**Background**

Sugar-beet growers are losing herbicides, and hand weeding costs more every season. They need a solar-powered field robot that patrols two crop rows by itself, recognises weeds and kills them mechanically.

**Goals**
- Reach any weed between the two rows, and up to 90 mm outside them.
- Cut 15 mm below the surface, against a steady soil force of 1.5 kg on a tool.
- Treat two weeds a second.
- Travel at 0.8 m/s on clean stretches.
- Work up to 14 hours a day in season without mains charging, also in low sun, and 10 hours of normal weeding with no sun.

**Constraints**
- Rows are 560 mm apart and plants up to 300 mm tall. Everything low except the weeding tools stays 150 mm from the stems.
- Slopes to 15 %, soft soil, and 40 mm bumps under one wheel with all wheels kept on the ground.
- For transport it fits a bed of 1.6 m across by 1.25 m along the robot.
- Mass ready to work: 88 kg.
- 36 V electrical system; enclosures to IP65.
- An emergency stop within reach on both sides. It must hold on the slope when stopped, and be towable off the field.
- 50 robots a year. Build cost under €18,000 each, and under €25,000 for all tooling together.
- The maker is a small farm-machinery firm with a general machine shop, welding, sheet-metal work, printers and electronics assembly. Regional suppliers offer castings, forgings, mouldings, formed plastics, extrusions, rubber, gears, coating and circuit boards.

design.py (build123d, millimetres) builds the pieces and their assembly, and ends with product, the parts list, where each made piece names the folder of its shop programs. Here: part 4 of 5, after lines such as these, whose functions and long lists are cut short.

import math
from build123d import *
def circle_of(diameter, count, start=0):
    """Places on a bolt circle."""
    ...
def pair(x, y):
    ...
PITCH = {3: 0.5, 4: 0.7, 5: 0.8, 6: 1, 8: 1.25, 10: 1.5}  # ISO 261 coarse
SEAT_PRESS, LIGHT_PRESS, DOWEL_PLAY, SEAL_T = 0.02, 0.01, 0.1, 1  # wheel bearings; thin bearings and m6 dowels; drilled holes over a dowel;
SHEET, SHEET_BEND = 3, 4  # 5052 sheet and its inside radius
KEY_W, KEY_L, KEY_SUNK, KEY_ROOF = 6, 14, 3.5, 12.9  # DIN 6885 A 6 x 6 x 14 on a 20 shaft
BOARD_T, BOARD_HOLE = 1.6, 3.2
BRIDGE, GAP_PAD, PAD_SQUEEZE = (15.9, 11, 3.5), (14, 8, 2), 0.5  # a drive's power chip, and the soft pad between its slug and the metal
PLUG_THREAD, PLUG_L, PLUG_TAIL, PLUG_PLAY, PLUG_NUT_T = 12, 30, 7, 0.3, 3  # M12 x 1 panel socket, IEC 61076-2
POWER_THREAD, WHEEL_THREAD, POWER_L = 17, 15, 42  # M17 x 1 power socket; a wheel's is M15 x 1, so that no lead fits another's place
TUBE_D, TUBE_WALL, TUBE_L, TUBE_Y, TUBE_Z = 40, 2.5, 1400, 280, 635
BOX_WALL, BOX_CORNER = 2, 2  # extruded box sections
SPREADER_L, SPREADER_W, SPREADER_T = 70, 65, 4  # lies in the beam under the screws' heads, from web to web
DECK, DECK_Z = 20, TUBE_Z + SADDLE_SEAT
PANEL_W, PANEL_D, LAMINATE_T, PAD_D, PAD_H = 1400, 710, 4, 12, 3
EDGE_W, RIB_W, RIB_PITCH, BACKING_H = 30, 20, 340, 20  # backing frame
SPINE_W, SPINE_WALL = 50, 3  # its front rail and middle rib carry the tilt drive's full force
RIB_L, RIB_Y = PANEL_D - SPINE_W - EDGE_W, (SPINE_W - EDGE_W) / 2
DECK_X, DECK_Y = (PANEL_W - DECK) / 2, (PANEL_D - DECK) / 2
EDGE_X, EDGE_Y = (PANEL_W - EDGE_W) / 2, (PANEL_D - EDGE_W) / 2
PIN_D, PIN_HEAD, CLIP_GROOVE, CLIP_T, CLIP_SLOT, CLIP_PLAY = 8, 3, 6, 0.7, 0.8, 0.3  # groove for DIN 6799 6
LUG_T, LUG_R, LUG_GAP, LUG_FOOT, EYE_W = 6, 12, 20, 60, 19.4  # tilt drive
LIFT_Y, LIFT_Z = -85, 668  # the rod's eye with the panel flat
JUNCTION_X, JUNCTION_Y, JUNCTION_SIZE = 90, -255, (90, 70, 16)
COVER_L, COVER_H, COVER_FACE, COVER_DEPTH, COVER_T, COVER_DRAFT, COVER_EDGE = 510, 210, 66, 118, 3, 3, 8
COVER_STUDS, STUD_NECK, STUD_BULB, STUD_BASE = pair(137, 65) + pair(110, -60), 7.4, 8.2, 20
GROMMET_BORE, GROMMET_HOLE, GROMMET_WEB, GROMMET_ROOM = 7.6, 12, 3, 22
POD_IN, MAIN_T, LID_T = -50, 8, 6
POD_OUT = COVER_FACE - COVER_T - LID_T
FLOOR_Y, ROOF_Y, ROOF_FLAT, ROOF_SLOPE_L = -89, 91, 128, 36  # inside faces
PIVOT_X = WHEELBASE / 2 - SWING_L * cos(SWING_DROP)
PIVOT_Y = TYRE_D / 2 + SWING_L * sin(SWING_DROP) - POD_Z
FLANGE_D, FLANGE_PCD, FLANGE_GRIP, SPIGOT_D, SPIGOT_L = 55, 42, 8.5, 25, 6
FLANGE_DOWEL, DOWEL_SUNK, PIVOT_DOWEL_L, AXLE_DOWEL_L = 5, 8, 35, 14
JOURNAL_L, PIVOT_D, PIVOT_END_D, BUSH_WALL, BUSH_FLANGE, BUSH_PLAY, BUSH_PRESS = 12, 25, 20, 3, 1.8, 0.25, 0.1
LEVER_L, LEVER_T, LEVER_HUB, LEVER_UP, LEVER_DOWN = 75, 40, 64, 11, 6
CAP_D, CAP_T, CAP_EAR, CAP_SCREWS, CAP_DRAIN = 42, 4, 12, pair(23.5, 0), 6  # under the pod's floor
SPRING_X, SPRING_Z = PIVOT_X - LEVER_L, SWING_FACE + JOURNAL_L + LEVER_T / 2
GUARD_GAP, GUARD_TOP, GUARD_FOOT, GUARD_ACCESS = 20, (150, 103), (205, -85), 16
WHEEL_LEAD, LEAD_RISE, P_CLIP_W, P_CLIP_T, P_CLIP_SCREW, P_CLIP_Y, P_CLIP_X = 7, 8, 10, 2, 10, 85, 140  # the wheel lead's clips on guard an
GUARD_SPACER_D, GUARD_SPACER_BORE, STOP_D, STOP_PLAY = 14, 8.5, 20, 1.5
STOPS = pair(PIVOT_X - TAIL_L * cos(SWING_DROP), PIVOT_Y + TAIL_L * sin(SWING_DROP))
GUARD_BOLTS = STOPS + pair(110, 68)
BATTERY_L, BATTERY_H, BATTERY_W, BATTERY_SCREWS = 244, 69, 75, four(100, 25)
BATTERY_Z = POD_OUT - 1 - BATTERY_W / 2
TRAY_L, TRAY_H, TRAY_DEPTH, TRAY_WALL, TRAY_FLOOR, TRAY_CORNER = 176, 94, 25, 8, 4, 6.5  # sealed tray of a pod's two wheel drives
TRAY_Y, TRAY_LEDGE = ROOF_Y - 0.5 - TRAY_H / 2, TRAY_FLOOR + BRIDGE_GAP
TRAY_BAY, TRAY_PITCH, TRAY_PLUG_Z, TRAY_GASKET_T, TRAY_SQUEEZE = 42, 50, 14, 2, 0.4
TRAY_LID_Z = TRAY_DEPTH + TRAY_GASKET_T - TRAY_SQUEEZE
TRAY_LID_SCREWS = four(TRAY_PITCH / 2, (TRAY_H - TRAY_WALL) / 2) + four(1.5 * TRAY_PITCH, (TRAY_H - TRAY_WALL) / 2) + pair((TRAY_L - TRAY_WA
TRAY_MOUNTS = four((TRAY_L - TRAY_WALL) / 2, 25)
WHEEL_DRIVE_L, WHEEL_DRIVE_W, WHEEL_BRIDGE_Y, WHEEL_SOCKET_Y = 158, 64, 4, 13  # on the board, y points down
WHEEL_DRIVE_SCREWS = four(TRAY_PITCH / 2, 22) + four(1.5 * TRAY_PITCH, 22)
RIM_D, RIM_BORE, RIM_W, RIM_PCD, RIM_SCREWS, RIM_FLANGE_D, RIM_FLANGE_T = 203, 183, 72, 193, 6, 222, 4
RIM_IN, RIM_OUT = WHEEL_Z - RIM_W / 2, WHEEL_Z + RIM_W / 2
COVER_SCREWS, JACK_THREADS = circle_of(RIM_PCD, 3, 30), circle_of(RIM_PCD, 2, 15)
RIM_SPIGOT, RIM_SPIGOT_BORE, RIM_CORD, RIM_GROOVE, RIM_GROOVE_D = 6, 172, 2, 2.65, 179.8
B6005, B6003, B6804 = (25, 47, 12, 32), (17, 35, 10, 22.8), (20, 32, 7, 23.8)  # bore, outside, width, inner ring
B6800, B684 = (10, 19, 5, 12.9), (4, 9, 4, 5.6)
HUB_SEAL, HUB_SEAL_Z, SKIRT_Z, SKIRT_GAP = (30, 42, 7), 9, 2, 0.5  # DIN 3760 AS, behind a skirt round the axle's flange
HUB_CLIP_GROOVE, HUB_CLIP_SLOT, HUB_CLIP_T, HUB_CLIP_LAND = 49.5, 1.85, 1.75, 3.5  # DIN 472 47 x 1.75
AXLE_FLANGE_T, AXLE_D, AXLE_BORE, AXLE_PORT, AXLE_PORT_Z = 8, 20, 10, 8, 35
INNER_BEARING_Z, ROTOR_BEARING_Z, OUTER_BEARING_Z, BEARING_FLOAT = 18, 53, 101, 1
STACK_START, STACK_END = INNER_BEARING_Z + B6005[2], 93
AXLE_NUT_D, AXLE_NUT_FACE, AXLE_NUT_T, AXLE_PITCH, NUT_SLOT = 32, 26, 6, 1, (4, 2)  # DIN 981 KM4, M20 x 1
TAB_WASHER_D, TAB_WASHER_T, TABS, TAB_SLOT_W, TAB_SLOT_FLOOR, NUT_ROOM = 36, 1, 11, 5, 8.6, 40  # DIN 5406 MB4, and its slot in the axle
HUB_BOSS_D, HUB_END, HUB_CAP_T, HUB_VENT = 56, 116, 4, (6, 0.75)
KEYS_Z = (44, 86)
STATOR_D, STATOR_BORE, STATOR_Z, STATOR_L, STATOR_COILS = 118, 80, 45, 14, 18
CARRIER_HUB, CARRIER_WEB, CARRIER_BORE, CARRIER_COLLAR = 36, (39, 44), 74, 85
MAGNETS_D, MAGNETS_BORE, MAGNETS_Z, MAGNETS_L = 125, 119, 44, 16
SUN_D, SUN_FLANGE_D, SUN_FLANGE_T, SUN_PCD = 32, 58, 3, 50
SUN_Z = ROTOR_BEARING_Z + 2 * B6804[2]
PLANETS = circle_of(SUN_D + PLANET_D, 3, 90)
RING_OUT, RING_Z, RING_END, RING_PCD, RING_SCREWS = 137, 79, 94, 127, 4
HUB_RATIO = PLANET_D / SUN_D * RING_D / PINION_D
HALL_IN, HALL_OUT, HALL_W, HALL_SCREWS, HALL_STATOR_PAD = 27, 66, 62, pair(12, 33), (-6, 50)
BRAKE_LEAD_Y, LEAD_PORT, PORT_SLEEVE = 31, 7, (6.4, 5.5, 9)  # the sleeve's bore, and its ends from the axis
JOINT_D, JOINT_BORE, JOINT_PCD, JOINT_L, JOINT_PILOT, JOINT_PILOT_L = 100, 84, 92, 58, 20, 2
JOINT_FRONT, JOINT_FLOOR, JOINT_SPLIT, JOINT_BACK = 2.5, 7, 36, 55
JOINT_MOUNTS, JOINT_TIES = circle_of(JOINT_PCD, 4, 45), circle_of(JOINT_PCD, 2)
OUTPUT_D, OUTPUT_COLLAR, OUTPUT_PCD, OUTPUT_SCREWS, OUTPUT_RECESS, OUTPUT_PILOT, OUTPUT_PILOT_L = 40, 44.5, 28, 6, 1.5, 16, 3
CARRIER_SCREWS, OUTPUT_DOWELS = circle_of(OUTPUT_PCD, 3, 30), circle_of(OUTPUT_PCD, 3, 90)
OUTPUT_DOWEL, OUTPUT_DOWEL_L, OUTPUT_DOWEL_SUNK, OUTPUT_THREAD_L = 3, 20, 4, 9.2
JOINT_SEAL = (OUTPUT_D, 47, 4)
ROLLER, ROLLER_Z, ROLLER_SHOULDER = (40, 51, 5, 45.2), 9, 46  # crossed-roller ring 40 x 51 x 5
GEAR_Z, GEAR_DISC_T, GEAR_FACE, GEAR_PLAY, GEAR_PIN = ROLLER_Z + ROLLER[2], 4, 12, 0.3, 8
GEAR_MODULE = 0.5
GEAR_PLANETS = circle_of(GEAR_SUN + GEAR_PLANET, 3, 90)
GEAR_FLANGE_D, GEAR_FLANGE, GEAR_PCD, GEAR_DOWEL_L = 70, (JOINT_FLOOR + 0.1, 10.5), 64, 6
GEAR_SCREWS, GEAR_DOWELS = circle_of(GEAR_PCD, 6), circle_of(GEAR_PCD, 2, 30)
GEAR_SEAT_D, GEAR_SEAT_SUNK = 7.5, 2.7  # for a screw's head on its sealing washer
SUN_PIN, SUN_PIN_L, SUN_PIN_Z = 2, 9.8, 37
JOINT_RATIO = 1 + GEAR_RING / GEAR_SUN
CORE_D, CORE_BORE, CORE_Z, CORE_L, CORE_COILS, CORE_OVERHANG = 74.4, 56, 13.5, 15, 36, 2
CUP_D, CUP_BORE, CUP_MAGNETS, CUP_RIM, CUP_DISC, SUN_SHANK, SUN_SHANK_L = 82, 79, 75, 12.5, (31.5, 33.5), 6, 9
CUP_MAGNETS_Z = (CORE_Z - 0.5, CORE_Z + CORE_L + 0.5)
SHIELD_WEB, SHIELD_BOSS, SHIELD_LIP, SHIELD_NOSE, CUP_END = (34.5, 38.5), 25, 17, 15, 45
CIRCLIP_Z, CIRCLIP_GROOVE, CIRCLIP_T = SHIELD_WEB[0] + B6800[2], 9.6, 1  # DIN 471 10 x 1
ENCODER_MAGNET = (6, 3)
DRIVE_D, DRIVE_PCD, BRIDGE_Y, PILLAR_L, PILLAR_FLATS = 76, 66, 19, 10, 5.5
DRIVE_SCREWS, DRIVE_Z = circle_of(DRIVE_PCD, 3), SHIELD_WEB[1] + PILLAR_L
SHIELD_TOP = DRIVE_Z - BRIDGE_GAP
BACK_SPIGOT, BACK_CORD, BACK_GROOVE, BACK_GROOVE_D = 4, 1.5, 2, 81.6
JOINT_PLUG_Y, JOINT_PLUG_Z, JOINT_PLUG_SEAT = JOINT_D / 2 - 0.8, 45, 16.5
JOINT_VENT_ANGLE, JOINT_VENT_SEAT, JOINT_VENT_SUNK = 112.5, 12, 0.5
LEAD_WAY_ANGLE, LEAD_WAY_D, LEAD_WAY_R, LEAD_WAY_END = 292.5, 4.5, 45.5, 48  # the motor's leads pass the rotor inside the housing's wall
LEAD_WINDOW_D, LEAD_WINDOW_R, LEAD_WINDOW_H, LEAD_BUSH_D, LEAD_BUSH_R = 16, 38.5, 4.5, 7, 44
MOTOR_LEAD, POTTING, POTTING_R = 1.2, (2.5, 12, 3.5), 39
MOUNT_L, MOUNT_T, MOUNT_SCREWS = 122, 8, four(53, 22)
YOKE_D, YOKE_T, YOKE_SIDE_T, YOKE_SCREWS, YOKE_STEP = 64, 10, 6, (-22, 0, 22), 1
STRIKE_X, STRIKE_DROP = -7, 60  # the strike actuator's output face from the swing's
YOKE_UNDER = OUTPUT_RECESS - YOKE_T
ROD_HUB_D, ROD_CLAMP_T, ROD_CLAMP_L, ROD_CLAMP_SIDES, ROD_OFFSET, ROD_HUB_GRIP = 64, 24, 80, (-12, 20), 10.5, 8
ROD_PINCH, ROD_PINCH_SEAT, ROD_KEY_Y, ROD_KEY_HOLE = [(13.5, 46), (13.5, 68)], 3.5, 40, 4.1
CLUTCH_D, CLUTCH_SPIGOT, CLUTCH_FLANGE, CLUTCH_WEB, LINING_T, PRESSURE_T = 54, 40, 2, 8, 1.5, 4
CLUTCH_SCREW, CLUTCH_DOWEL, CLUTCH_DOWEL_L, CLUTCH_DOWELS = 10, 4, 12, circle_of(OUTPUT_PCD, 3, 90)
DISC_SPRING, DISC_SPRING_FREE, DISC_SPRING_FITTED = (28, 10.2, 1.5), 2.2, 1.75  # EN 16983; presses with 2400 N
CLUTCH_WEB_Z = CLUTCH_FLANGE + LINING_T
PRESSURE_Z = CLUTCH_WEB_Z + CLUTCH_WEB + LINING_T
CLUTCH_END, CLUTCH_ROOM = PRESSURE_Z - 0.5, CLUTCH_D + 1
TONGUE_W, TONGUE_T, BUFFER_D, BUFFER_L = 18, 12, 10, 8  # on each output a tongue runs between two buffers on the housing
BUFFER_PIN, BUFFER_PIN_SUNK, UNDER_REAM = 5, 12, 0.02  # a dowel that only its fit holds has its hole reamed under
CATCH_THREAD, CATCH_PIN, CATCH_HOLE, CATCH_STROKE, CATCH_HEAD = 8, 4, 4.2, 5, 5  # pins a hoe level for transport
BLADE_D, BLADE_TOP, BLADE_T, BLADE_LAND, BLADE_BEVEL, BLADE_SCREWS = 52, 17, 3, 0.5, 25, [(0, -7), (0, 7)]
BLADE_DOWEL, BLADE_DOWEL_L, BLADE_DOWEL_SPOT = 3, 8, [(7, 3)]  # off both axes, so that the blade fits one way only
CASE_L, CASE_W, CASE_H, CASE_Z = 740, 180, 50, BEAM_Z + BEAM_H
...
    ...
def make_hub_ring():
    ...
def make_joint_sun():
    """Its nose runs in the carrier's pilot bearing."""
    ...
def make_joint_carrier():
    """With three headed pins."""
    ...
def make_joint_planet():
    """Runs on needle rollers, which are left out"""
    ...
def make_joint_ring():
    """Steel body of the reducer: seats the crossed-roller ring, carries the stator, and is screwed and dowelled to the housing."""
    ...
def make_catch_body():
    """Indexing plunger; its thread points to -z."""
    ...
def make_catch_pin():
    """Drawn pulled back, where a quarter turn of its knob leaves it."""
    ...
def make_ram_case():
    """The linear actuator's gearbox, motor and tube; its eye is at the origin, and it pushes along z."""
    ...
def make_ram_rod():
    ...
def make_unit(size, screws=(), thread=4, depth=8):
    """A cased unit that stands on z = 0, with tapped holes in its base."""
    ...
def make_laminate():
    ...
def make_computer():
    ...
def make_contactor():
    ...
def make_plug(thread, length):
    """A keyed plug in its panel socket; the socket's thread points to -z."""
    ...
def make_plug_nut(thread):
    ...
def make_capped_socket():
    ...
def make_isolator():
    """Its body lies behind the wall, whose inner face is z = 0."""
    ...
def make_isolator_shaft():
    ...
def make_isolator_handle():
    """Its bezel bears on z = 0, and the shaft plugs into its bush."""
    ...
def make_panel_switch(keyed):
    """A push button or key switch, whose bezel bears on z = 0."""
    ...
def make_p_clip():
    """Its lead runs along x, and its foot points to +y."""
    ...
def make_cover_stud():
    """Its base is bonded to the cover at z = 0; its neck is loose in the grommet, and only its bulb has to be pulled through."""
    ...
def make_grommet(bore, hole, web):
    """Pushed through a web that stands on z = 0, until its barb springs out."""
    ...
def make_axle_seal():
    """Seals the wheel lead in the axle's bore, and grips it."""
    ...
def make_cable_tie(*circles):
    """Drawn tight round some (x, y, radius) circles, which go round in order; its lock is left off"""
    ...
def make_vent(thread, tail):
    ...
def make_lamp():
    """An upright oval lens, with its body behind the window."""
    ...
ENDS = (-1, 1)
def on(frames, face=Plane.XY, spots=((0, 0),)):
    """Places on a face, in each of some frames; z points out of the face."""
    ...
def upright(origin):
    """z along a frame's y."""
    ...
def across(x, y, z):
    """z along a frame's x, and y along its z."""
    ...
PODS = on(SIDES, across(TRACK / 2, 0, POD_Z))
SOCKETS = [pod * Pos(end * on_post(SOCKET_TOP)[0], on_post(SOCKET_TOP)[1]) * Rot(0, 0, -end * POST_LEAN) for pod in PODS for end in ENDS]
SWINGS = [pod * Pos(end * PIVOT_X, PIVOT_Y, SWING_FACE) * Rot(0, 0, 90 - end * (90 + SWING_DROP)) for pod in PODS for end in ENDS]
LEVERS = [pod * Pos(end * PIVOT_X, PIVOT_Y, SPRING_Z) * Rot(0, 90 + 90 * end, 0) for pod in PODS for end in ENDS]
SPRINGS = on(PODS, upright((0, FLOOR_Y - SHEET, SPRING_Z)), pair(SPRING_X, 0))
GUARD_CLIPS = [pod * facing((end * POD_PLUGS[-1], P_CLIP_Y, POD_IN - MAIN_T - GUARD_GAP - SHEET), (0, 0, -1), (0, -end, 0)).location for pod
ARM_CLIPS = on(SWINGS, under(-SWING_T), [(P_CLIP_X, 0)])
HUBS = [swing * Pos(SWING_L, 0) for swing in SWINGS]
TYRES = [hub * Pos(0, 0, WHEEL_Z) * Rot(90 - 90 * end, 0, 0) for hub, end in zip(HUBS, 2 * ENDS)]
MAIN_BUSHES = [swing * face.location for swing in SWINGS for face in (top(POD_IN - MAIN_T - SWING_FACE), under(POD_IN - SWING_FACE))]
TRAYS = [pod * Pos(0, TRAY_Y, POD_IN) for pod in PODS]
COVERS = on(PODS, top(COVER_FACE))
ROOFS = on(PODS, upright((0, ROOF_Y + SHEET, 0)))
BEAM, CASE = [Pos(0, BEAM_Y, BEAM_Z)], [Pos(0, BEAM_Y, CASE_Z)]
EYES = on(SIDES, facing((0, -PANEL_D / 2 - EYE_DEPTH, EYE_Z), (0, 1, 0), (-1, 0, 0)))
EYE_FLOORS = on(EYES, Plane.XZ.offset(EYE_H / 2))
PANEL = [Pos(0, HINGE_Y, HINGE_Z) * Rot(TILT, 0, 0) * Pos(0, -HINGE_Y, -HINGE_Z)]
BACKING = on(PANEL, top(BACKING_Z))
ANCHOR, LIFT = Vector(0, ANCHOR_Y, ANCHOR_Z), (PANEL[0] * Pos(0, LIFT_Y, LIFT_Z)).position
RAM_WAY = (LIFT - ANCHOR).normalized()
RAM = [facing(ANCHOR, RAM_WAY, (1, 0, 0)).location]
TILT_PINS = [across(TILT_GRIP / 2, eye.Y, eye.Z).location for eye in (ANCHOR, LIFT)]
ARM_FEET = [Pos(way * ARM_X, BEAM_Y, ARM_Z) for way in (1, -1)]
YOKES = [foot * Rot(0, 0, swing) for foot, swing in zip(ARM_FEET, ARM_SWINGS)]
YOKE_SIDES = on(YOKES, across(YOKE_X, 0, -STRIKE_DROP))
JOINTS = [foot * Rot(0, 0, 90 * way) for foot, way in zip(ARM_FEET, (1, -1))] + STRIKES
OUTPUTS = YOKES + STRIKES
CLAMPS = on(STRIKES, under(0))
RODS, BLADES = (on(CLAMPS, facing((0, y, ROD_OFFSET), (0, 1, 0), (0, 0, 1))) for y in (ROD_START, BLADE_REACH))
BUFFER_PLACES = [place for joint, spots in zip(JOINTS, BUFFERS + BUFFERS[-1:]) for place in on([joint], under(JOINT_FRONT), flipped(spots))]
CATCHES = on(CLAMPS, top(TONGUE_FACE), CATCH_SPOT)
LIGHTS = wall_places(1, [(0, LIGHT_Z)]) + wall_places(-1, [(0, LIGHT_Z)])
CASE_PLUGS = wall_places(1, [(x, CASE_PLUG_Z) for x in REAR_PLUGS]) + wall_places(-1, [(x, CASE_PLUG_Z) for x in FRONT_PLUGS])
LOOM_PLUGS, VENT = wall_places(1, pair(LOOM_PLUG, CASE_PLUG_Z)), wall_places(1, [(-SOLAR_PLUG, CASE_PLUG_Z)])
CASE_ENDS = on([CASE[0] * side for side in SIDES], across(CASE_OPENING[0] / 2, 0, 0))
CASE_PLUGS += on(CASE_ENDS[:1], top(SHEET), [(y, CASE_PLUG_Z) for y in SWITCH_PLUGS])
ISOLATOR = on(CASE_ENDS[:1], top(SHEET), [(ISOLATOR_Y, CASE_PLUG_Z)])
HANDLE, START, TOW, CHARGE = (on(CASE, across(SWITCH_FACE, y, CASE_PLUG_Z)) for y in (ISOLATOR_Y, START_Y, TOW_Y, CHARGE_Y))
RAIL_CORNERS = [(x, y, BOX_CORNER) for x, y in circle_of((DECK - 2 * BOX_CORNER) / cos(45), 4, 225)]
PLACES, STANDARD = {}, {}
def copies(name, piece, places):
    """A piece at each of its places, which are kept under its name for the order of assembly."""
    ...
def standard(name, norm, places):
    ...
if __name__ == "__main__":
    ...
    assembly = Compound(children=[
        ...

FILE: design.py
        *copies("Backing front", make_backing_front(), on(BACKING, spots=[(0, (SPINE_W - PANEL_D) / 2)])),  # Backing front
        *copies("Backing rear", make_backing_rear(), on(BACKING, spots=[(0, EDGE_Y)])),  # Backing rear
        *copies("Backing side", make_backing_side(), [place * Rot(0, 0, 90) for place in on(BACKING, spots=pair(EDGE_X, 0))]),  # Backing side
        *copies("Backing rib", make_backing_rib(), [place * Rot(0, 0, 90) for place in on(BACKING, spots=pair(RIB_PITCH, RIB_Y))]),  # Backing rib
        *copies("Backing spine", make_backing_spine(), [BACKING[0] * Pos(0, RIB_Y) * Rot(0, 0, 90)]),  # Backing spine
        *copies("Solar laminate", make_laminate(), on(BACKING, top(BACKING_H))),  # Solar laminate
        *copies("Panel screw", make_tapping_screw(), on(BACKING, top(BACKING_H + LAMINATE_T), PANEL_SCREWS)),  # Panel screw
        *copies("Junction box", make_unit(JUNCTION_SIZE), on(BACKING, under(BACKING_H), [(JUNCTION_X, -JUNCTION_Y)])),  # Junction box
        *copies("Lift lug", make_lift_lug(), [PANEL[0] * across(x, LIFT_Y, LIFT_Z).location for x in (-TILT_GRIP / 2, LUG_GAP / 2)]),  # Lift lug
        *copies("Anchor lug", make_anchor_lug(), [across(x, TUBE_Y, TUBE_Z).location for x in (-TILT_GRIP / 2, LUG_GAP / 2)]),  # Anchor lug
        *copies("Ram case", make_ram_case(), RAM),  # Ram case
        *copies("Ram rod", make_ram_rod(), [facing(LIFT, RAM_WAY, (1, 0, 0)).location]),  # Ram rod
        *copies("Tilt pin", make_tilt_pin(), TILT_PINS),  # Tilt pin
        *copies("Tilt clip", clip, on(TILT_PINS, under(-TILT_GRIP - CLIP_PLAY))),  # Tilt clip

        *copies("Main plate", make_main_plate(), on(PODS, top(POD_IN - MAIN_T))),  # Main plate
        *copies("Pod wall", make_pod_wall(), on(PODS, top(POD_IN))),  # Pod wall
        *copies("Pod roof", make_pod_roof(), on(PODS, top(POD_IN))),  # Pod roof
        *copies("Pod lid", make_pod_lid(), on(PODS, top(POD_OUT))),  # Pod lid
        *copies("Post socket", make_post_socket(), SOCKETS),  # Post socket
        *standard("Plate screw", "ISO10642 M6x20", on(PODS, under(POD_IN - MAIN_T), flipped(SOCKET_HOLES + SEAT_HOLES))),  # Plate screw
        *standard("Lid screw", "ISO10642 M6x20", on(PODS, top(POD_OUT + LID_T), SOCKET_HOLES)),  # Lid screw
        *standard("Post bolt", "ISO4762 M8x100", on(PODS, under(POD_IN - MAIN_T), flipped(POST_BOLTS))),  # Post bolt
        *copies("Main bush", make_main_bush(), MAIN_BUSHES),  # Main bush
        *copies("Lid bush", make_lid_bush(), on(PODS, top(POD_OUT), pair(PIVOT_X, PIVOT_Y))),  # Lid bush
        *copies("Spring seat", make_spring_seat(), on(PODS, upright((0, FLOOR_Y, POD_IN)), pair(SPRING_X, 0))),  # Spring seat
        *copies("Spring", make_spring(), SPRINGS),  # Spring
        *copies("Spring cap", make_spring_cap(), (spring_caps := on(SPRINGS, under(0)))),  # Spring cap
        *standard("Spring cap screw", "ISO7380 M5x30", on(spring_caps, top(CAP_T), CAP_SCREWS)),  # Spring cap screw
        *copies("Swing arm", make_swing_arm(), SWINGS),  # Swing arm
        *copies("Pivot shaft", make_pivot_shaft(), SWINGS),  # Pivot shaft
        *standard("Pivot screw", "ISO4762 M6x20", on(SWINGS, under(-FLANGE_GRIP), circle_of(FLANGE_PCD, 4, 45))),  # Pivot screw
        *copies("Pivot dowel", make_dowel(FLANGE_DOWEL + LIGHT_PRESS, PIVOT_DOWEL_L), on(SWINGS, top(-DOWEL_SUNK), [(FLANGE_PCD / 2, 0)])),  # Pivot dowel
        *copies("Spring lever", make_spring_lever(), LEVERS),  # Spring lever
        *standard("Lever screw", "ISO4762 M6x50", on(SWINGS, top(JOURNAL_L + LEVER_T), circle_of(FLANGE_PCD, 4)[1:])),  # Lever screw
        *copies("Guard", make_guard(), on(PODS, top(POD_IN - MAIN_T - GUARD_GAP - SHEET))),  # Guard
        *copies("Guard spacer", make_guard_spacer(), on(PODS, top(POD_IN - MAIN_T - GUARD_GAP), GUARD_BOLTS)),  # Guard spacer
        *copies("Bump stop", make_ring(GUARD_SPACER_D, STOP_D, 0, GUARD_GAP), on(PODS, top(POD_IN - MAIN_T - GUARD_GAP), STOPS)),  # Bump stop
        *standard("Guard bolt", "ISO7380 M8x45", on(PODS, under(POD_IN - MAIN_T - GUARD_GAP - SHEET), flipped(GUARD_BOLTS))),  # Guard bolt
        *standard("Guard nut", "ISO7040 M8", on(PODS, top(POD_IN), GUARD_BOLTS)),  # Guard nut
        *copies("Battery", make_unit((BATTERY_L, BATTERY_W, BATTERY_H), BATTERY_SCREWS, 6, 12), on(PODS, facing((0, ROOF_Y, BATTERY_Z), (0, -1, 0), (1, 0, 0)))),  # Battery
        *standard("Battery screw", "ISO7380 M6x12", on(ROOFS, spots=[(x, z - BATTERY_Z) for x, z in BATTERY_SCREWS])),  # Battery screw
        *copies("Drive tray", make_drive_tray(), TRAYS),  # Drive tray
        *standard("Tray screw", "ISO10642 M4x16", on(TRAYS, under(-MAIN_T), TRAY_MOUNTS)),  # Tray screw
        *copies("Tray pad", (pad := make_unit(GAP_PAD)), on(TRAYS, top(TRAY_FLOOR), pair(TRAY_PITCH, -WHEEL_BRIDGE_Y))),  # Tray pad
        *copies("Wheel drive board", make_wheel_drive_board(), on(TRAYS, under(TRAY_LEDGE + BOARD_T))),  # Wheel drive board
        *copies("Wheel bridge", (bridge := make_unit(BRIDGE)), on(TRAYS, under(TRAY_LEDGE), pair(TRAY_PITCH, WHEEL_BRIDGE_Y))),  # Wheel bridge
        *standard("Tray board screw", "ISO7380 M3x6", on(TRAYS, top(TRAY_LEDGE + BOARD_T), WHEEL_DRIVE_SCREWS)),  # Tray board screw
        *copies("Pod plug", (power_plug := make_plug(POWER_THREAD, POWER_L)), on(TRAYS, tray_wall(1))),  # Pod plug
        *copies("Pack plug", power_plug, on(TRAYS, tray_wall(-1))),  # Pack plug
        *copies("Wheel plug", make_plug(WHEEL_THREAD, POWER_L), on(TRAYS, tray_wall(1), pair(TRAY_PITCH, 0))),  # Wheel plug
        *copies("Tray gasket", make_tray_gasket(), on(TRAYS, top(TRAY_DEPTH))),  # Tray gasket
        *copies("Tray lid", make_tray_lid(), on(TRAYS, top(TRAY_LID_Z))),  # Tray lid
        *standard("Tray lid screw", "ISO10642 M3x12", on(TRAYS, top(TRAY_LID_Z + SHEET), TRAY_LID_SCREWS)),  # Tray lid screw
        *copies("White cover", make_white_cover(), COVERS),  # White cover
        *copies("Left filler", make_left_filler(), on(COVERS, post_way(-1, 0))),  # Left filler
        *copies("Right filler", make_right_filler(), on(COVERS, post_way(1, 0))),  # Right filler
        *copies("Cover stud", make_cover_stud(), on(PODS, top(COVER_FACE - COVER_T), COVER_STUDS)),  # Cover stud
        *copies("Cover grommet", make_grommet(GROMMET_BORE, GROMMET_HOLE, GROMMET_WEB), on(PODS, top(POD_OUT), COVER_STUDS)),  # Cover grommet
        *copies("Guard clip", (p_clip := make_p_clip()), GUARD_CLIPS),  # Guard clip
        *standard("Guard clip screw", "ISO7380 M3x5", on(GUARD_CLIPS, top(P_CLIP_T), [(0, P_CLIP_SCREW)])),  # Guard clip screw
        *copies("Arm clip", p_clip, ARM_CLIPS),  # Arm clip
        *standard("Arm clip screw", "ISO7380 M3x6", on(ARM_CLIPS, top(P_CLIP_T), [(0, P_CLIP_SCREW)])),  # Arm clip screw

        *copies("Axle", make_axle(), HUBS),  # Axle
        *standard("Axle screw", "ISO4762 M6x16", on(HUBS, under(-FLANGE_GRIP), circle_of(FLANGE_PCD, 4, 45))),  # Axle screw
        *copies("Axle dowel", make_dowel(FLANGE_DOWEL + LIGHT_PRESS, AXLE_DOWEL_L), on(HUBS, top(-DOWEL_SUNK), [(FLANGE_PCD / 2, 0)])),  # Axle dowel
        *copies("Axle seal", make_axle_seal(), on(HUBS, top(-SPIGOT_L))),  # Axle seal
        *copies("Hub seal", make_shaft_seal(HUB_SEAL), on(HUBS, top(HUB_SEAL_Z))),  # Hub seal
        *copies("Large bearing inner ring", make_inner_ring(B6005), on(HUBS, top(INNER_BEARING_Z))),  # Large bearing inner ring
        *copies("Large bearing outer ring", make_outer_ring(B6005), on(HUBS, top(INNER_BEARING_Z))),  # Large bearing outer ring
        *copies("Hub circlip", make_clip(B6005[1] - 6, HUB_CLIP_GROOVE, HUB_CLIP_T, 8), on(HUBS, top(STACK_START))),  # Hub circlip
        *copies("Small bearing inner ring", make_inner_ring(B6003), on(HUBS, top(OUTER_BEARING_Z))),  # Small bearing inner ring
        *copies("Small bearing outer ring", make_outer_ring(B6003), on(HUBS, top(OUTER_BEARING_Z))),  # Small bearing outer ring
        *copies("Bell bearing inner ring", make_inner_ring(B6804), (bell_bearings := [hub * Pos(0, 0, ROTOR_BEARING_Z + k * B6804[2]) for hub in HUBS for k in range(2)])),  # Bell bearing inner ring
        *copies("Bell bearing outer ring", make_outer_ring(B6804), bell_bearings),  # Bell bearing outer ring
        *copies("Key", make_key(), on(HUBS, Plane.XZ.offset(AXLE_D / 2 - KEY_SUNK), [(0, z) for z in KEYS_Z])),  # Key
        *copies("Core guard", make_core_guard(), on(HUBS, top(STACK_START))),  # Core guard
        *copies("Stator carrier", make_stator_carrier(), HUBS),  # Stator carrier
        *copies("Port sleeve", make_ring(PORT_SLEEVE[0], AXLE_PORT + 0.3, *PORT_SLEEVE[1:]), on(HUBS, upright((0, 0, AXLE_PORT_Z)))),  # Port sleeve
        *copies("Hub stator", make_stator(STATOR_BORE, STATOR_D, STATOR_Z, STATOR_L, STATOR_COILS, 4), HUBS),  # Hub stator
        *copies("Hall board", make_hall_board(), on(HUBS, top(CARRIER_WEB[0] - BOARD_T))),  # Hall board
        *standard("Hall screw", "ISO7380 M3x6", on(HUBS, under(CARRIER_WEB[0] - BOARD_T), flipped(HALL_SCREWS))),  # Hall screw
        *copies("Brake body", make_brake_body(), HUBS),  # Brake body
        *standard("Brake screw", "ISO10642 M3x12", on(HUBS, under(CARRIER_WEB[0]), flipped(BRAKE_SCREWS))),  # Brake screw
        *copies("Brake disc", make_brake_disc(), HUBS),  # Brake disc
        *copies("Rotor bell", make_rotor_bell(), HUBS),  # Rotor bell
        *copies("Hub back iron", make_hub_back_iron(), HUBS),  # Hub back iron
        *copies("Hub magnets", make_ring(MAGNETS_BORE, MAGNETS_D, MAGNETS_Z, MAGNETS_Z + MAGNETS_L), HUBS),  # Hub magnets
        *copies("Hub sun", make_hub_sun(), HUBS),  # Hub sun
        *standard("Sun screw", "ISO10642 M3x8", on(HUBS, top(SUN_Z + SUN_FLANGE_T), SUN_SCREWS)),  # Sun screw
        *copies("Hub carrier", make_hub_carrier(), HUBS),  # Hub carrier
        *copies("Hub planet", make_hub_planet(), on(HUBS, spots=PLANETS)),  # Hub planet
        *copies("Hub ring", make_hub_ring(), HUBS),  # Hub ring
        *copies("Ring washer", make_sealing_washer(5), (ring_washers := on(HUBS, top(HUB_FACE), circle_of(RING_PCD, RING_SCREWS, 45)))),  # Ring washer
        *standard("Ring screw", "ISO7380 M5x16", on(ring_washers, top(SEAL_T))),  # Ring screw
        *copies("Tab washer", make_tab_washer(), on(HUBS, top(STACK_END))),  # Tab washer
        *copies("Axle nut", make_axle_nut(), on(HUBS, top(STACK_END + TAB_WASHER_T))),  # Axle nut
        *copies("Inner cover", make_inner_cover(), HUBS),  # Inner cover
        *copies("Rim barrel", make_rim_barrel(), HUBS),  # Rim barrel
        *copies("Outer cover", make_outer_cover(), HUBS),  # Outer cover
        *standard("Cover screw", "ISO10642 M3x12", on(HUBS, top(RIM_OUT), COVER_SCREWS)),  # Cover screw
        *copies("Hub vent", (small_vent := make_vent(HUB_VENT[0], HUB_CAP_T)), on(HUBS, top(HUB_END))),  # Hub vent
        *copies("Rim ring", make_rim_ring(), on(HUBS, top(RIM_OUT))),  # Rim ring
        *copies("Inner O-ring", (rim_seal := make_o_ring(180, RIM_CORD)), on(HUBS, top(RIM_GROOVES[0]))),  # Inner O-ring
        *copies("Outer O-ring", rim_seal, on(HUBS, top(RIM_GROOVES[1]))),  # Outer O-ring
        *standard("Inner rim screw", "ISO7380 M5x16", on(HUBS, under(RIM_IN - RIM_FLANGE_T), circle_of(RIM_PCD, RIM_SCREWS))),  # Inner rim screw
        *standard("Outer rim screw", "ISO7380 M5x20", on(HUBS, top(HUB_FACE), circle_of(RIM_PCD, RIM_SCREWS))),  # Outer rim screw
        *copies("Tyre", make_tyre(), TYRES),  # Tyre

        *copies("Joint housing", make_joint_housing(), JOINTS),  # Joint housing
        *copies("Joint seal", make_shaft_seal(JOINT_SEAL), on(JOINTS, top(JOINT_FRONT))),  # Joint seal
        *copies("Roller inner ring", make_inner_ring(ROLLER), on(OUTPUTS, top(ROLLER_Z))),  # Roller inner ring
        *copies("Roller outer ring", make_outer_ring(ROLLER), on(JOINTS, top(ROLLER_Z))),  # Roller outer ring
        *copies("Output flange", make_output_flange(), OUTPUTS),  # Output flange
        *copies("Output dowel", make_dowel(OUTPUT_DOWEL + LIGHT_PRESS, OUTPUT_DOWEL_L), on(OUTPUTS, top(0.5 - OUTPUT_DOWEL_SUNK), OUTPUT_DOWELS)),  # Output dowel
        *copies("Joint carrier", make_joint_carrier(), OUTPUTS),  # Joint carrier
        *copies("Joint planet", make_joint_planet(), on(OUTPUTS, spots=GEAR_PLANETS)),  # Joint planet
        *copies("Pilot bearing inner ring", make_inner_ring(B684), on(JOINTS, top(GEAR_Z))),  # Pilot bearing inner ring
        *copies("Pilot bearing outer ring", make_outer_ring(B684), on(JOINTS, top(GEAR_Z))),  # Pilot bearing outer ring

        *standard("Carrier screw", "ISO10642 M4x20", on(OUTPUTS, under(0), flipped(CARRIER_SCREWS))),  # Carrier screw
        *copies("Joint ring", make_joint_ring(), JOINTS),  # Joint ring
        *copies("Gear dowel", make_dowel(OUTPUT_DOWEL + LIGHT_PRESS, GEAR_DOWEL_L), on(JOINTS, top(GEAR_FLANGE[1] - GEAR_DOWEL_L), GEAR_DOWELS)),  # Gear dowel
        *copies("Gear washer", make_sealing_washer(3), (gear_washers := on(JOINTS, under(JOINT_FRONT + GEAR_SEAT_SUNK), GEAR_SCREWS))),  # Gear washer
        *standard("Gear screw", "ISO7380 M3x6", on(gear_washers, top(SEAL_T))),  # Gear screw
        *copies("Joint sun", make_joint_sun(), JOINTS),  # Joint sun
        *copies("Sun pin", make_dowel(SUN_PIN, SUN_PIN_L), on(JOINTS, across(-SUN_PIN_L / 2, 0, SUN_PIN_Z))),  # Sun pin
        *copies("Joint stator", make_stator(CORE_BORE, CORE_D, CORE_Z, CORE_L, CORE_COILS, CORE_OVERHANG), JOINTS),  # Joint stator
        *copies("Joint magnets", make_ring(CUP_MAGNETS, CUP_BORE, *CUP_MAGNETS_Z), JOINTS),  # Joint magnets
        *copies("Joint back iron", make_joint_back_iron(), JOINTS),  # Joint back iron
        *copies("Rotor cup", make_rotor_cup(), JOINTS),  # Rotor cup
        *copies("Cup bearing inner ring", make_inner_ring(B6800), (cup_bearings := on(JOINTS, top(SHIELD_WEB[0])))),  # Cup bearing inner ring
        *copies("Cup bearing outer ring", make_outer_ring(B6800), cup_bearings),  # Cup bearing outer ring
        *copies("Circlip", make_clip(CIRCLIP_GROOVE, B6800[3] - 0.1, CIRCLIP_T, 2), on(JOINTS, top(CIRCLIP_Z))),  # Circlip
        *copies("Encoder magnet", make_ring(0, ENCODER_MAGNET[0], 0, ENCODER_MAGNET[1]), on(JOINTS, top(CUP_END - ENCODER_MAGNET[1]))),  # Encoder magnet
        *copies("End shield", make_end_shield(), JOINTS),  # End shield
        *copies("Lead bush", make_ring(LEAD_BUSH_D - 1, LEAD_BUSH_D + 0.2, JOINT_SPLIT, SHIELD_WEB[1] + 0.5), on(JOINTS, spots=LEAD_BUSH)),  # Lead bush
        *copies("Lead potting", make_lead_potting(), [joint * Rot(0, 0, LEAD_WAY_ANGLE) * Pos(POTTING_R, 0, JOINT_FLOOR) for joint in JOINTS]),  # Lead potting
        *copies("Joint vent", small_vent, on(JOINTS, VENT_SIDE.offset(-JOINT_VENT_SUNK))),  # Joint vent
        *copies("Joint pillar", make_pillar(), on(JOINTS, top(SHIELD_WEB[1]), DRIVE_SCREWS)),  # Joint pillar
        *copies("Joint pad", pad, on(JOINTS, top(SHIELD_TOP), [(0, -BRIDGE_Y)])),  # Joint pad
        *copies("Joint drive board", make_joint_drive_board(), on(JOINTS, under(DRIVE_Z + BOARD_T))),  # Joint drive board
        *copies("Joint bridge", bridge, on(JOINTS, under(DRIVE_Z), [(0, BRIDGE_Y)])),  # Joint bridge
        *standard("Board screw", "ISO7380 M3x6", on(JOINTS, top(DRIVE_Z + BOARD_T), DRIVE_SCREWS)),  # Board screw
        *copies("Joint plug", (plug := make_plug(PLUG_THREAD, PLUG_L)), on(JOINTS, upright((0, JOINT_PLUG_Y, JOINT_PLUG_Z)))),  # Joint plug
        *copies("Joint back", make_joint_back(), JOINTS),  # Joint back
        *copies("Back O-ring", make_o_ring(81.5, BACK_CORD), on(JOINTS, top(BACK_GROOVE_Z))),  # Back O-ring
        *standard("Tie screw", "ISO10642 M3x30", on(JOINTS, top(JOINT_L), JOINT_TIES)),  # Tie screw
        *copies("Buffer pin", make_dowel(BUFFER_PIN + LIGHT_PRESS, BUFFER_PIN_SUNK + BUFFER_L), on(BUFFER_PLACES, top(-BUFFER_PIN_SUNK))),  # Buffer pin
        *copies("Buffer", make_ring(BUFFER_PIN + 0.1, BUFFER_D, 0, BUFFER_L), BUFFER_PLACES),  # Buffer
        *copies("Arm mount", make_arm_mount(), on(ARM_FEET, top(JOINT_L))),  # Arm mount
        *standard("Swing screw", "ISO10642 M4x40", on(ARM_FEET, top(JOINT_L + MOUNT_T), JOINT_MOUNTS)),  # Swing screw
        *standard("Mount screw", "ISO4762 M6x10", on(ARM_FEET, top(JOINT_L + MOUNT_T + BOX_WALL), MOUNT_SCREWS)),  # Mount screw
        *copies("Yoke top", make_yoke_top(), YOKES),  # Yoke top
        *standard("Yoke top screw", "ISO10642 M4x16", on(YOKES, under(YOKE_UNDER), circle_of(OUTPUT_PCD, OUTPUT_SCREWS))),  # Yoke top screw
        *copies("Yoke side", make_yoke_side(), YOKE_SIDES),  # Yoke side
        *standard("Yoke side screw", "ISO7380 M5x16", on(YOKE_SIDES, top(YOKE_SIDE_T), [(x, STRIKE_DROP + YOKE_MID) for x in YOKE_SCREWS])),  # Yoke side screw
        *standard("Strike screw", "ISO10642 M4x40", on(YOKE_SIDES, top(YOKE_SIDE_T), JOINT_MOUNTS)),  # Strike screw
        *copies("Clutch hub", make_clutch_hub(), CLAMPS),  # Clutch hub
        *copies("Clutch dowel", make_dowel(CLUTCH_DOWEL + LIGHT_PRESS, CLUTCH_DOWEL_L), on(CLAMPS, top(CLUTCH_END + PRESSURE_T - CLUTCH_DOWEL_L), CLUTCH_DOWELS)),  # Clutch dowel
        *copies("Inner lining", (lining := make_ring(CLUTCH_SPIGOT + 0.5, CLUTCH_D, 0, LINING_T)), on(CLAMPS, under(CLUTCH_WEB_Z))),  # Inner lining
        *copies("Outer lining", lining, on(CLAMPS, top(CLUTCH_WEB_Z + CLUTCH_WEB))),  # Outer lining
        *copies("Pressure plate", make_pressure_plate(), on(CLAMPS, top(PRESSURE_Z))),  # Pressure plate
        *copies("Clutch spring", make_disc_spring(), (clutch_springs := on(CLAMPS, top(PRESSURE_Z + PRESSURE_T)))),  # Clutch spring
        *standard("Clutch screw", f"ISO7380 M{CLUTCH_SCREW}x16", on(clutch_springs, top(DISC_SPRING_FITTED))),  # Clutch screw
        *copies("Rod clamp", make_rod_clamp(), CLAMPS),  # Rod clamp
        *standard("Rod hub screw", "ISO4762 M4x16", on(CLAMPS, top(ROD_HUB_GRIP), circle_of(OUTPUT_PCD, OUTPUT_SCREWS))),  # Rod hub screw
        *standard("Rod pinch screw", "ISO4762 M5x20", on(CLAMPS, top(ROD_CLAMP_FACE - ROD_PINCH_SEAT), ROD_PINCH)),  # Rod pinch screw
        *standard("Rod key screw", "ISO7380 M4x8", on(CLAMPS, top(ROD_CLAMP_FACE), [(0, ROD_KEY_Y)])),  # Rod key screw
        *copies("Catch body", make_catch_body(), CATCHES),  # Catch body
        *copies("Catch pin", make_catch_pin(), CATCHES),  # Catch pin
        *copies("Hoe rod", make_hoe_rod(), RODS),  # Hoe rod
        *copies("Blade holder", make_blade_holder(), BLADES),  # Blade holder
        *copies("Blade dowel", make_dowel(BLADE_DOWEL + LIGHT_PRESS, BLADE_DOWEL_L), on(BLADES, top(BLADE_T - BLADE_DOWEL_L), BLADE_DOWEL_SPOT)),  # Blade dowel
        *copies("Blade", make_blade(), BLADES),  # Blade
        *standard("Blade screw", "ISO7380 M5x10", on(BLADES, top(BLADE_T), BLADE_SCREWS)),  # Blade screw

        *copies("Case", make_case(), CASE),  # Case
        *copies("Switch end", make_switch_end(), CASE_ENDS[:1]),  # Switch end
        *copies("Case end", make_case_end(), CASE_ENDS[1:]),  # Case end
        *copies("Case rim", make_case_rim(), on(CASE, top(CASE_H))),  # Case rim
        *copies("Clinch nut", make_blind_nut(), on(CASE, top(SHEET), CASE_NUTS)),  # Clinch nut
        *standard("Case screw", "ISO4762 M5x10", on(CASE, under(-BOX_WALL), CASE_NUTS)),  # Case screw
        *copies("Standoff", make_standoff(), on(CASE, spots=CONTROLLER_SCREWS)),  # Standoff
        *copies("Controller board", make_controller_board(), on(CASE, top(STANDOFF_L))),  # Controller board
        *standard("Controller screw", "ISO7380 M3x6", on(CASE, top(STANDOFF_L + BOARD_T), CONTROLLER_SCREWS)),  # Controller screw
        *copies("Vision computer", make_computer(), on(CASE, top(SHEET), [(COMPUTER_X, 0)])),  # Vision computer
        *copies("Solar charger", make_unit(CHARGER_SIZE, UNIT_SCREWS), on(CASE, top(SHEET), [(CHARGER_X, 0)])),  # Solar charger
        *copies("Contactor", make_contactor(), on(CASE, top(SHEET), [CONTACTOR])),  # Contactor
        *copies("Braking resistor", make_unit(RESISTOR_SIZE, RESISTOR_SCREWS), on(CASE, top(SHEET), [(RESISTOR_X, 0)])),  # Braking resistor
        *copies("Unit washer", (small_washer := make_sealing_washer(4)), (unit_washers := on(CASE, under(0), flipped(CASE_UNIT_SCREWS)))),  # Unit washer
        *standard("Unit screw", "ISO7380 M4x10", on(unit_washers, top(SEAL_T))),  # Unit screw
        *copies("Down camera", make_unit(DOWN_CAMERA, pair(DOWN_SCREW, 0), 3, 6), on(CASE, under(0), flipped(DOWN_CAMERAS))),  # Down camera
        *standard("Down screw", "ISO7380 M3x8", on(CASE, top(SHEET), DOWN_SCREWS)),  # Down screw
        *copies("Light bar", make_unit((LIGHT_L, LIGHT_H, LIGHT_H), pair(LIGHT_SCREW, 0), 3, 6), LIGHTS),  # Light bar
        *standard("Light screw", "ISO4762 M3x8", on(LIGHTS, under(-SHEET), pair(LIGHT_SCREW, 0))),  # Light screw
        *copies("Case plug", plug, CASE_PLUGS),  # Case plug
        *copies("Vent", make_vent(PLUG_THREAD, PLUG_TAIL), VENT),  # Vent
        *copies("Charging socket", make_capped_socket(), CHARGE),  # Charging socket
        *copies("Case nut", plug_nut, on(CASE_PLUGS + VENT, under(-SHEET))),  # Case nut
        *copies("Charging nut", plug_nut, on(CHARGE, under(-SPREADER_T))),  # Charging nut
        *copies("Loom plug", power_plug, LOOM_PLUGS),  # Loom plug
        *copies("Loom nut", make_plug_nut(POWER_THREAD), on(LOOM_PLUGS, under(-SHEET))),  # Loom nut
        *copies("Isolator", make_isolator(), on(ISOLATOR, top(-SHEET))),  # Isolator
        *copies("Isolator nut", ring_nut, ISOLATOR),  # Isolator nut
        *copies("Isolator shaft", make_isolator_shaft(), on(CASE, across(SPINDLE_START, ISOLATOR_Y, CASE_PLUG_Z))),  # Isolator shaft
        *copies("Isolator handle", make_isolator_handle(), HANDLE),  # Isolator handle
        *copies("Handle nut", ring_nut, on(HANDLE, under(-SPREADER_T))),  # Handle nut
        *copies("Start button", make_panel_switch(False), START),  # Start button
        *copies("Tow switch", make_panel_switch(True), TOW),  # Tow switch
        *copies("Switch nut", make_plug_nut(SWITCH_THREAD), on(START + TOW, under(-SPREADER_T))),  # Switch nut
        *copies("Case lid", make_case_lid(), on(CASE, top(CASE_LID_Z))),  # Case lid
        *copies("Case gasket", make_case_gasket(), on(CASE, top(CASE_H + CASE_RIM_T))),  # Case gasket
        *copies("Case lid screw", make_shoulder_screw(), on(CASE, top(CASE_LID_Z + CASE_LID_T), CASE_LID_SCREWS)),  # Case lid screw
        *copies("Camera housing", make_camera_housing(), EYES),  # Camera housing
        *copies("Housing insert", make_ring(5, INSERT_D, -INSERT_L, 0), on(EYE_FLOORS, top(-SHELF_T), SHELF_SCREWS)),  # Housing insert
        *standard("Housing bolt", "ISO7380 M5x16", on(EYE_FLOORS, spots=SHELF_SCREWS)),  # Housing bolt
        *copies("Stereo camera", make_unit(STEREO_SIZE, pair(STEREO_SCREW, 0)), on(EYES, upright((0, EYE_WALL - EYE_H / 2, STEREO_Z)))),  # Stereo camera
        *copies("Stereo washer", small_washer, (stereo_washers := on(EYE_FLOORS, spots=pair(STEREO_SCREW, STEREO_Z)))),  # Stereo washer
        *standard("Stereo screw", "ISO7380 M4x10", on(stereo_washers, top(SEAL_T))),  # Stereo screw
        *copies("Camera plug", plug, (camera_plugs := on(EYE_FLOORS, spots=[(EYE_PLUG_X, EYE_PLUG)]))),  # Camera plug
        *copies("Camera nut", plug_nut, on(camera_plugs, under(-EYE_WALL))),  # Camera nut
        *copies("Camera window", make_camera_window(), EYES),  # Camera window
        *copies("Lamp", make_lamp(), on(EYES, spots=LAMPS)),  # Lamp
        *copies("Loom tie", make_cable_tie((0, 0, TUBE_D / 2), (*LOOM_SPOT, LOOM / 2 + 0.1), (*STOP_LEAD_SPOT, THIN / 2 + 0.1)), [across(end * x, TUBE_Y, TUBE_Z).location for end in ENDS for x in LOOM_TIES]),  # Loom tie
        *copies("Solar tie", make_cable_tie((0, 0, TUBE_D / 2), (*SOLAR_SPOT, SOLAR_LEAD / 2 + 0.1)), [across(SOLAR_TIE, -TUBE_Y, TUBE_Z).location]),  # Solar tie
        *copies("Mast tie", make_cable_tie(*RAIL_CORNERS, *[(*spot, COAX / 2 + 0.1) for spot in MAST_LEAD_SPOTS]), [across(x, DECK_Y, DECK_Z + DECK / 2).location for x in MAST_TIES]),  # Mast tie
    ])

    # ============================================================ The product
    def every(*names):
        return [f"{name}-{k + 1}" for name in names for k in range(len(PLACES[name]))]

    def share(unit, *names):
        """The copies that belong to one unit, given as (which, of how many): a wheel, pod, actuator or arm."""
        which, count = unit
        return [copy for name in names for copy in every(name)[which * len(PLACES[name]) // count:(which + 1) * len(PLACES[name]) // count]]

    def place_of(copy):
        name, number = copy.rsplit("-", 1)
        return PLACES[name][int(number) - 1]

    def point(frame, *at):
        return [round(v, 3) for v in (frame * Pos(*at)).position]

    def way(frame, *along):
        return [round(v, 6) for v in ((frame * Pos(*along)).position - frame.position).normalized()]

    def joined(kind, *pairs):
        """Each copy of the second name to the copy of the first that belongs to the same unit."""
        return [[every(a)[k * len(PLACES[a]) // len(PLACES[b])], copy, kind] for a, b in pairs for k, copy in enumerate(every(b))]

    def crossed(kind, firsts, seconds):
        return [[a, b, kind] for a in firsts for b in seconds]

    def put(unit, name, travel=60, along=(0, 0, 1)):
        """Steps that bring a unit's copies in from one way of their own frames."""
        steps = {}
        for copy in share(unit, name):
            steps.setdefault(tuple(way(place_of(copy), *along)), []).append(copy)
        return [{"put": names, "from": list(direction), "travel": travel} for direction, names in steps.items()]

    def first(copy):
        return [{"put": [copy]}]

    def together(names, direction, travel):
        return [{"put": names, "from": direction, "travel": travel}]

    def group(name, steps, direction=None, travel=0):
        return [{"group": name, "steps": steps}, {"put": ["@" + name], **({"from": direction, "travel": travel} if direction else {})}]

    def made(material, finish, *names, folder=None):
        return {name: {"folder": folder or name.lower().replace(" ", "_"), "material": material, "finish": finish} for name in names}

    def bought(what, finish, material, grams, threads=()):
        return {"bought": what, "finish": finish, "material": material, "grams": grams, **({"threads": list(threads)} if threads else {})}

    def threads(spots, size, start, end, pitch=None, male=False):
        return [{"male": male, "d": size, "pitch": pitch or PITCH[size], "from": [x, y, start], "to": [x, y, end]} for x, y in spots]

    def hinge(name, on_body, moves, frame, **more):
        return {"name": name, "type": "hinge", "on": on_body, "moves": moves, "at": point(frame, 0, 0, 0), "axis": way(frame, 0, 0, 1), **more}

    ALL, BACK, CENTRE = (0, 1), (0, 0, -1), [(0, 0)]
    WHEELS = ["left front", "left rear", "right rear", "right front"]
    AXES = ["left swing", "right swing", "left strike", "right strike"]
    BAR, PLATE, BLACK, ANODISED = "aluminium 6061-T6", "aluminium 5052-H32", "black paint", "black anodised"
    HUB_GEARS = f"stepped planetary reducer set {HUB_RATIO:.1f}:1, module 1"
    JOINT_GEARS = f"planetary reducer set {JOINT_RATIO:.1f}:1, module {GEAR_MODULE}, with its pilot bearing"
    HUB_MOTOR, JOINT_MOTOR = "frameless brushless motor 125 x 22, 36 V 200 W, 1.4 N m at 5 A, 10 A peak", "frameless brushless motor 79 x 19, 36 V 150 W, 1.5 N m at 3.5 A, 10 A peak"
    BRAKE, RAM_NAME = "spring-applied hollow brake 36 V 5 W 1.2 N m", "self-locking linear actuator 36 V 60 W 1000 N, 200 stroke, with end switches and potentiometer"
    ROLLER_NAME, PLUG = "crossed-roller bearing 40 x 51 x 5", "M12 keyed plug and panel socket with its seal, IP67, power poles 16 A"
    CATCH, MAIN_SWITCH = "sprung indexing plunger M8 x 1, pin 4, with rest position", "rotary DC isolator switch, 3 poles 60 V 32 A, with its seal, extension shaft and panel handle, IP65"
    DOWEL_STEEL = "stainless steel 420"
    plug_thread, power_thread, wheel_thread = (threads(CENTRE, size, 0, -PLUG_TAIL, 1, True) for size in (PLUG_THREAD, POWER_THREAD, WHEEL_THREAD))

    pieces = {
        **made(BAR, BLACK, "Cross tube", "Arm beam", "Deck side", "Deck front", "Deck rear", "Camera shelf", "Mast plate", "Backing front", "Backing rear", "Backing side", "Backing rib", "Backing spine",
               "Lift lug", "Anchor lug", "Main plate"),
        **made(BAR, ANODISED, "Post", "Corner node", "Rail clamp", "Lower rail", "Hinge fork", "Pod lid", "Post socket", "Swing arm", "Guard spacer", "Inner cover", "Rim barrel", "Outer cover",
               "Joint housing", "End shield", "Joint back", "Arm mount", "Yoke top", "Yoke side", "Rod clamp", "Drive tray", "Rim ring", "Spring cap"),
        **made(BAR, ANODISED, "Deck saddle", "Beam saddle", "Stop saddle", folder="saddle"),
        **made(BAR, "anodised aluminium", "Hinge leaf", "Spring seat", "Spring lever", "Stator carrier", "Rotor bell"),
        **made(PLATE, BLACK, "Pod wall", "Pod roof", "Guard", "Case", "Switch end", "Case end", "Case rim", "Case lid"),
        **made(PLATE, ANODISED, "Tray lid", "Beam spreader", "Switch bracket"),
        **made("structural steel S355", BLACK, "Left stop bracket", "Right stop bracket"),
        **made("aluminium 7075-T6", "dark grey anodised", "Output flange", "Rotor cup"),
        **made("stainless steel 303", "stainless steel", "Hinge pin", "Pivot shaft", "Clutch hub", "Pressure plate"),
        **made("stainless steel 304", "stainless steel", "Core guard"),
        **made("alloy steel 42CrMo4", "zinc steel", "Axle"),
        **made("free-cutting steel 11SMnPb30", "zinc steel", "Tilt pin"),
        **made("structural steel S355", "zinc steel", "Hub back iron", "Joint back iron"),
        **made("structural steel S355", "dark grey paint", "Hoe rod", "Blade holder"),
        **made("wear steel 450 HB", "blackened steel", "Blade"),
        **made("spring steel", "zinc steel", "Spring"),
        **made("acetal (POM)", "black plastic", "Main bush", "Lid bush"),
        **made("ASA", "#f1f2f0 plastic", "White cover", "Left filler", "Right filler"),
        **made("ASA", "#f1f2f0 paint", "Camera housing"),
        **made("acrylic", "#2e2f2b plastic", "Camera window"),
        **made("foam", "black foam", "Case gasket"),
        **made("rubber EPDM", "black rubber", "Tray gasket"),
        **made("FR4", "green plastic", "Hall board", "Controller board", "Wheel drive board", "Joint drive board"),
        # Every screw without a lock nut goes in with medium thread locker
        **{name: {"bought": norm, "finish": "stainless steel", "material": "stainless steel 304"} for name, norm in STANDARD.items()},
        "Panel screw": {"bought": "TAPPING 4.2x13", "finish": "stainless steel"},
        "Hinge clip": {"bought": "DIN6799 6", "finish": "stainless steel"},
        "Tilt clip": {"bought": "DIN6799 6", "finish": "stainless steel"},
        "Clinch nut": bought("blind self-clinching nut M5", "stainless steel", "stainless steel 304", 2, threads(CENTRE, 5, -0.9, CLINCH_THREAD_L)),
        "Case lid screw": bought(f"shoulder screw M4, 6 x {CASE_LID_GRIP}", "stainless steel", "stainless steel 304", 3.5, threads(CENTRE, 4, -CASE_LID_GRIP, -CASE_LID_GRIP - 6, male=True)),
        "Axle nut": bought("slotted nut DIN 981 KM4, M20 x 1", "steel", "steel C45", 19, threads(CENTRE, AXLE_D, 0, AXLE_NUT_T, AXLE_PITCH)),
        "Tab washer": bought("tab washer DIN 5406 MB4", "steel", "steel DC01", 3.5),
        "Standoff": bought(f"blind self-clinching standoff M3 x {STANDOFF_L}", "stainless steel", "stainless steel 304", 1, threads(CENTRE, 3, STANDOFF_L, STANDOFF_L - STANDOFF_THREAD_L)),
        "Pivot dowel": bought(f"dowel pin ISO 8734 {FLANGE_DOWEL} m6 x {PIVOT_DOWEL_L}", "stainless steel", DOWEL_STEEL, 6),
        "Axle dowel": bought(f"dowel pin ISO 8734 {FLANGE_DOWEL} m6 x {AXLE_DOWEL_L}", "stainless steel", DOWEL_STEEL, 2),
        "Output dowel": bought(f"dowel pin ISO 8734 {OUTPUT_DOWEL} m6 x {OUTPUT_DOWEL_L}", "stainless steel", DOWEL_STEEL, 1.1),
        "Gear dowel": bought(f"dowel pin ISO 8734 {OUTPUT_DOWEL} m6 x {GEAR_DOWEL_L}", "stainless steel", DOWEL_STEEL, 0.3),
        "Blade dowel": bought(f"dowel pin ISO 8734 {BLADE_DOWEL} m6 x {BLADE_DOWEL_L}", "stainless steel", DOWEL_STEEL, 0.4),
        "Buffer pin": bought(f"dowel pin ISO 8734 {BUFFER_PIN} m6 x {BUFFER_PIN_SUNK + BUFFER_L}", "stainless steel", DOWEL_STEEL, 3),
        "Clutch dowel": bought(f"dowel pin ISO 8734 {CLUTCH_DOWEL} m6 x {CLUTCH_DOWEL_L}", "stainless steel", DOWEL_STEEL, 1.2),
        "Clutch spring": bought("disc spring {} x {} x {}, free height {}".format(*DISC_SPRING, DISC_SPRING_FREE), "stainless steel", "stainless spring steel 301", 6),
        **{name: bought(f"friction lining {CLUTCH_D} x {CLUTCH_SPIGOT + 0.5} x {LINING_T}, coefficient 0.3", "#4a4036 plastic", "phenolic laminate", 3) for name in ("Inner lining", "Outer lining")},
        "Sun pin": bought(f"needle roller DIN 5402 {SUN_PIN} x {SUN_PIN_L}", "steel", "bearing steel 100Cr6", 0.2),
        **{name: bought(f"bonded sealing washer M{size}", "stainless steel", "stainless steel 304", 0.3) for name, size in (("Unit washer", 4), ("Stereo washer", 4), ("Ring washer", 5), ("Gear washer", 3))},
        "Housing insert": {"bought": f"INSERT M5x{INSERT_L}"},
        "Rest pad": {"bought": f"FOOT {PAD_D}x{PAD_H}"},
        "Encoder magnet": bought("diametrically magnetised disc magnet {} x {}, NdFeB N35H".format(*ENCODER_MAGNET), "nickel", "neodymium", 0.6),
        "Inner O-ring": {"bought": "ORING 180x2"},
        "Outer O-ring": {"bought": "ORING 180x2"},
        "Back O-ring": {"bought": "ORING 81.5x1.5"},
        **{f"{name} bearing {race} ring": {"bought": f"BEARING {number}"} for name, number in (("Large", 6005), ("Small", 6003), ("Bell", 6804), ("Cup", 6800)) for race in ("inner", "outer")},
        "Roller inner ring": bought(ROLLER_NAME, "steel", "bearing steel 100Cr6", 14),
        "Roller outer ring": bought(ROLLER_NAME, "steel", "bearing steel 100Cr6", 16),
        "Hub seal": bought("radial shaft seal DIN 3760 AS 30 x 42 x 7, with dust lip", "black rubber", "rubber NBR", 9),
        "Joint seal": bought("radial shaft seal 40 x 47 x 4, with dust lip", "black rubber", "rubber NBR", 4),
        "Circlip": {**bought("circlip DIN 471 10 x 1", "blackened steel", "spring steel", 0.4), "flexible": True},
        "Hub circlip": {**bought("circlip DIN 472 47 x 1.75", "blackened steel", "spring steel", 6), "flexible": True},
        "Key": bought("parallel key DIN 6885 A 6 x 6 x 14", "steel", "steel C45", 4),
        "Tube plug": bought("ribbed plug for 40 x 2.5 tube", "black rubber", "TPE", 7),
        "Cover stud": bought("bonding snap stud 8 x 12 on a 20 base", "white plastic", "PA6", 1),
        "Cover grommet": bought("grommet 8 x 12 x 3", "black rubber", "rubber EPDM", 1),
        "Axle seal": bought("cable sealing bush 7 x 10", "black rubber", "rubber EPDM", 0.5),
        "Port sleeve": bought("cable bush 6.4 x 8.3", "black rubber", "silicone", 0.1),
        "Lead bush": bought("cable bush 6 x 7.2", "black rubber", "silicone", 0.1),
        "Lead potting": bought("neutral-cure potting silicone", "grey rubber", "silicone", 0.1),
        **{name: bought("soft thermal pad {} x {} x {}, 6 W/mK".format(*GAP_PAD), "grey rubber", "silicone", 0.7) for name in ("Tray pad", "Joint pad")},
        **{name: bought("power chip DRV8432, HSOP-36 with its slug up", "black plastic", "PPS-GF40", 2) for name in ("Wheel bridge", "Joint bridge")},
        **{name: {**bought("cable tie 4.8 x 200, UV-stable", "black plastic", "PA6", 1), "flexible": True} for name in ("Loom tie", "Solar tie", "Mast tie")},
        **{name: bought("P-clip for 7 cable", "black plastic", "PA6", 1) for name in ("Guard clip", "Arm clip")},
        "Bump stop": bought("rubber sleeve 14 x 20 x 20", "black rubber", "rubber NR", 4),
        "Buffer": bought(f"polyurethane buffer sleeve {BUFFER_PIN} x {BUFFER_D} x {BUFFER_L}", "black rubber", "TPU", 0.6),
        "Catch body": bought(CATCH, "stainless steel", "stainless steel 303", 5, threads(CENTRE, CATCH_THREAD, 0, -TONGUE_T, 1, True)),
        "Catch pin": bought(CATCH, "black plastic", "stainless steel 303", 5),
        "Joint pillar": bought(f"hexagon pillar M3 x {PILLAR_L}, male and female", "nickel", "brass C360", 2,
                               threads(CENTRE, 3, 0, -PILLAR_STUD, male=True) + threads(CENTRE, 3, PILLAR_L, PILLAR_L - STANDOFF_THREAD_L)),
        "Tyre": bought("lug tyre 13 x 4.00-8, foam filled", "#45423c rubber", "rubber NR", 2200),
        "Hub stator": bought(HUB_MOTOR, "copper", "electrical steel M270-35A", 640),
        "Hub magnets": bought(HUB_MOTOR, "steel", "steel", 140),
        "Brake body": bought(BRAKE, "blackened steel", "steel", 265, threads(BRAKE_SCREWS, 3, CARRIER_WEB[1], CARRIER_WEB[1] + 8)),
        "Brake disc": bought(BRAKE, "steel", "steel", 45),
        "Hub sun": bought(HUB_GEARS, "steel", "case-hardening steel 16MnCr5", 70),
        "Hub carrier": bought(HUB_GEARS, "blackened steel", "steel C45", 290),

        "Hub planet": bought(HUB_GEARS, "steel", "case-hardening steel 16MnCr5", 120),
        "Hub ring": bought(HUB_GEARS, "steel", "alloy steel 42CrMo4", 490, threads(circle_of(RING_PCD, RING_SCREWS, 45), 5, RING_END, RING_Z)),
        "Joint stator": bought(JOINT_MOTOR, "copper", "electrical steel M270-35A", 190),
        "Joint magnets": bought(JOINT_MOTOR, "steel", "steel", 50),
        "Joint sun": bought(JOINT_GEARS, "steel", "case-hardening steel 16MnCr5", 7),
        "Joint carrier": bought(JOINT_GEARS, "blackened steel", "case-hardening steel 16MnCr5", 65, threads(CARRIER_SCREWS, 4, GEAR_Z, GEAR_Z + GEAR_DISC_T)),
        **{f"Pilot bearing {race} ring": bought(JOINT_GEARS, "steel", "bearing steel 100Cr6", 0.5) for race in ("inner", "outer")},
        "Joint planet": bought(JOINT_GEARS, "steel", "case-hardening steel 16MnCr5", 27),
        "Joint ring": bought(JOINT_GEARS, "steel", "alloy steel 42CrMo4", 135, threads(GEAR_SCREWS, 3, *GEAR_FLANGE)),
        "Ram case": bought(RAM_NAME, "grey paint", "aluminium 6063-T6", 1050),
        "Ram rod": bought(RAM_NAME, "stainless steel", "stainless steel 304", 250),
        "Solar laminate": bought("solar laminate 205 W 24 V, matt", "#8f8c83 plastic", "PET", 4800),
        "Junction box": bought("potted solar junction box with bypass diodes", "black plastic", "PC", 110),
        "Battery": bought("sealed lithium battery pack 36 V 14 Ah with protection board, inrush limiter, 20 A fuse, thermistor and lead", "blue plastic", "PC-ABS V0", 3200, threads(BATTERY_SCREWS, 6, 0, 12)),
        "Vision computer": bought("vision computer 12 V 8 W with mesh radio and satellite receiver", "aluminium", "aluminium 6063-T6", 520, threads(UNIT_SCREWS, 4, 0, 8)),
        "Solar charger": bought("MPPT boost solar charger 36 V 8 A with output fuse", "blue paint", "aluminium 6063-T6", 500, threads(UNIT_SCREWS, 4, 0, 8)),
        "Contactor": bought("sealed DC contactor 50 A, 12 V coil", "black plastic", "PBT-GF30 V0", 130, threads(CONTACTOR_SCREWS, 4, 0, 7)),
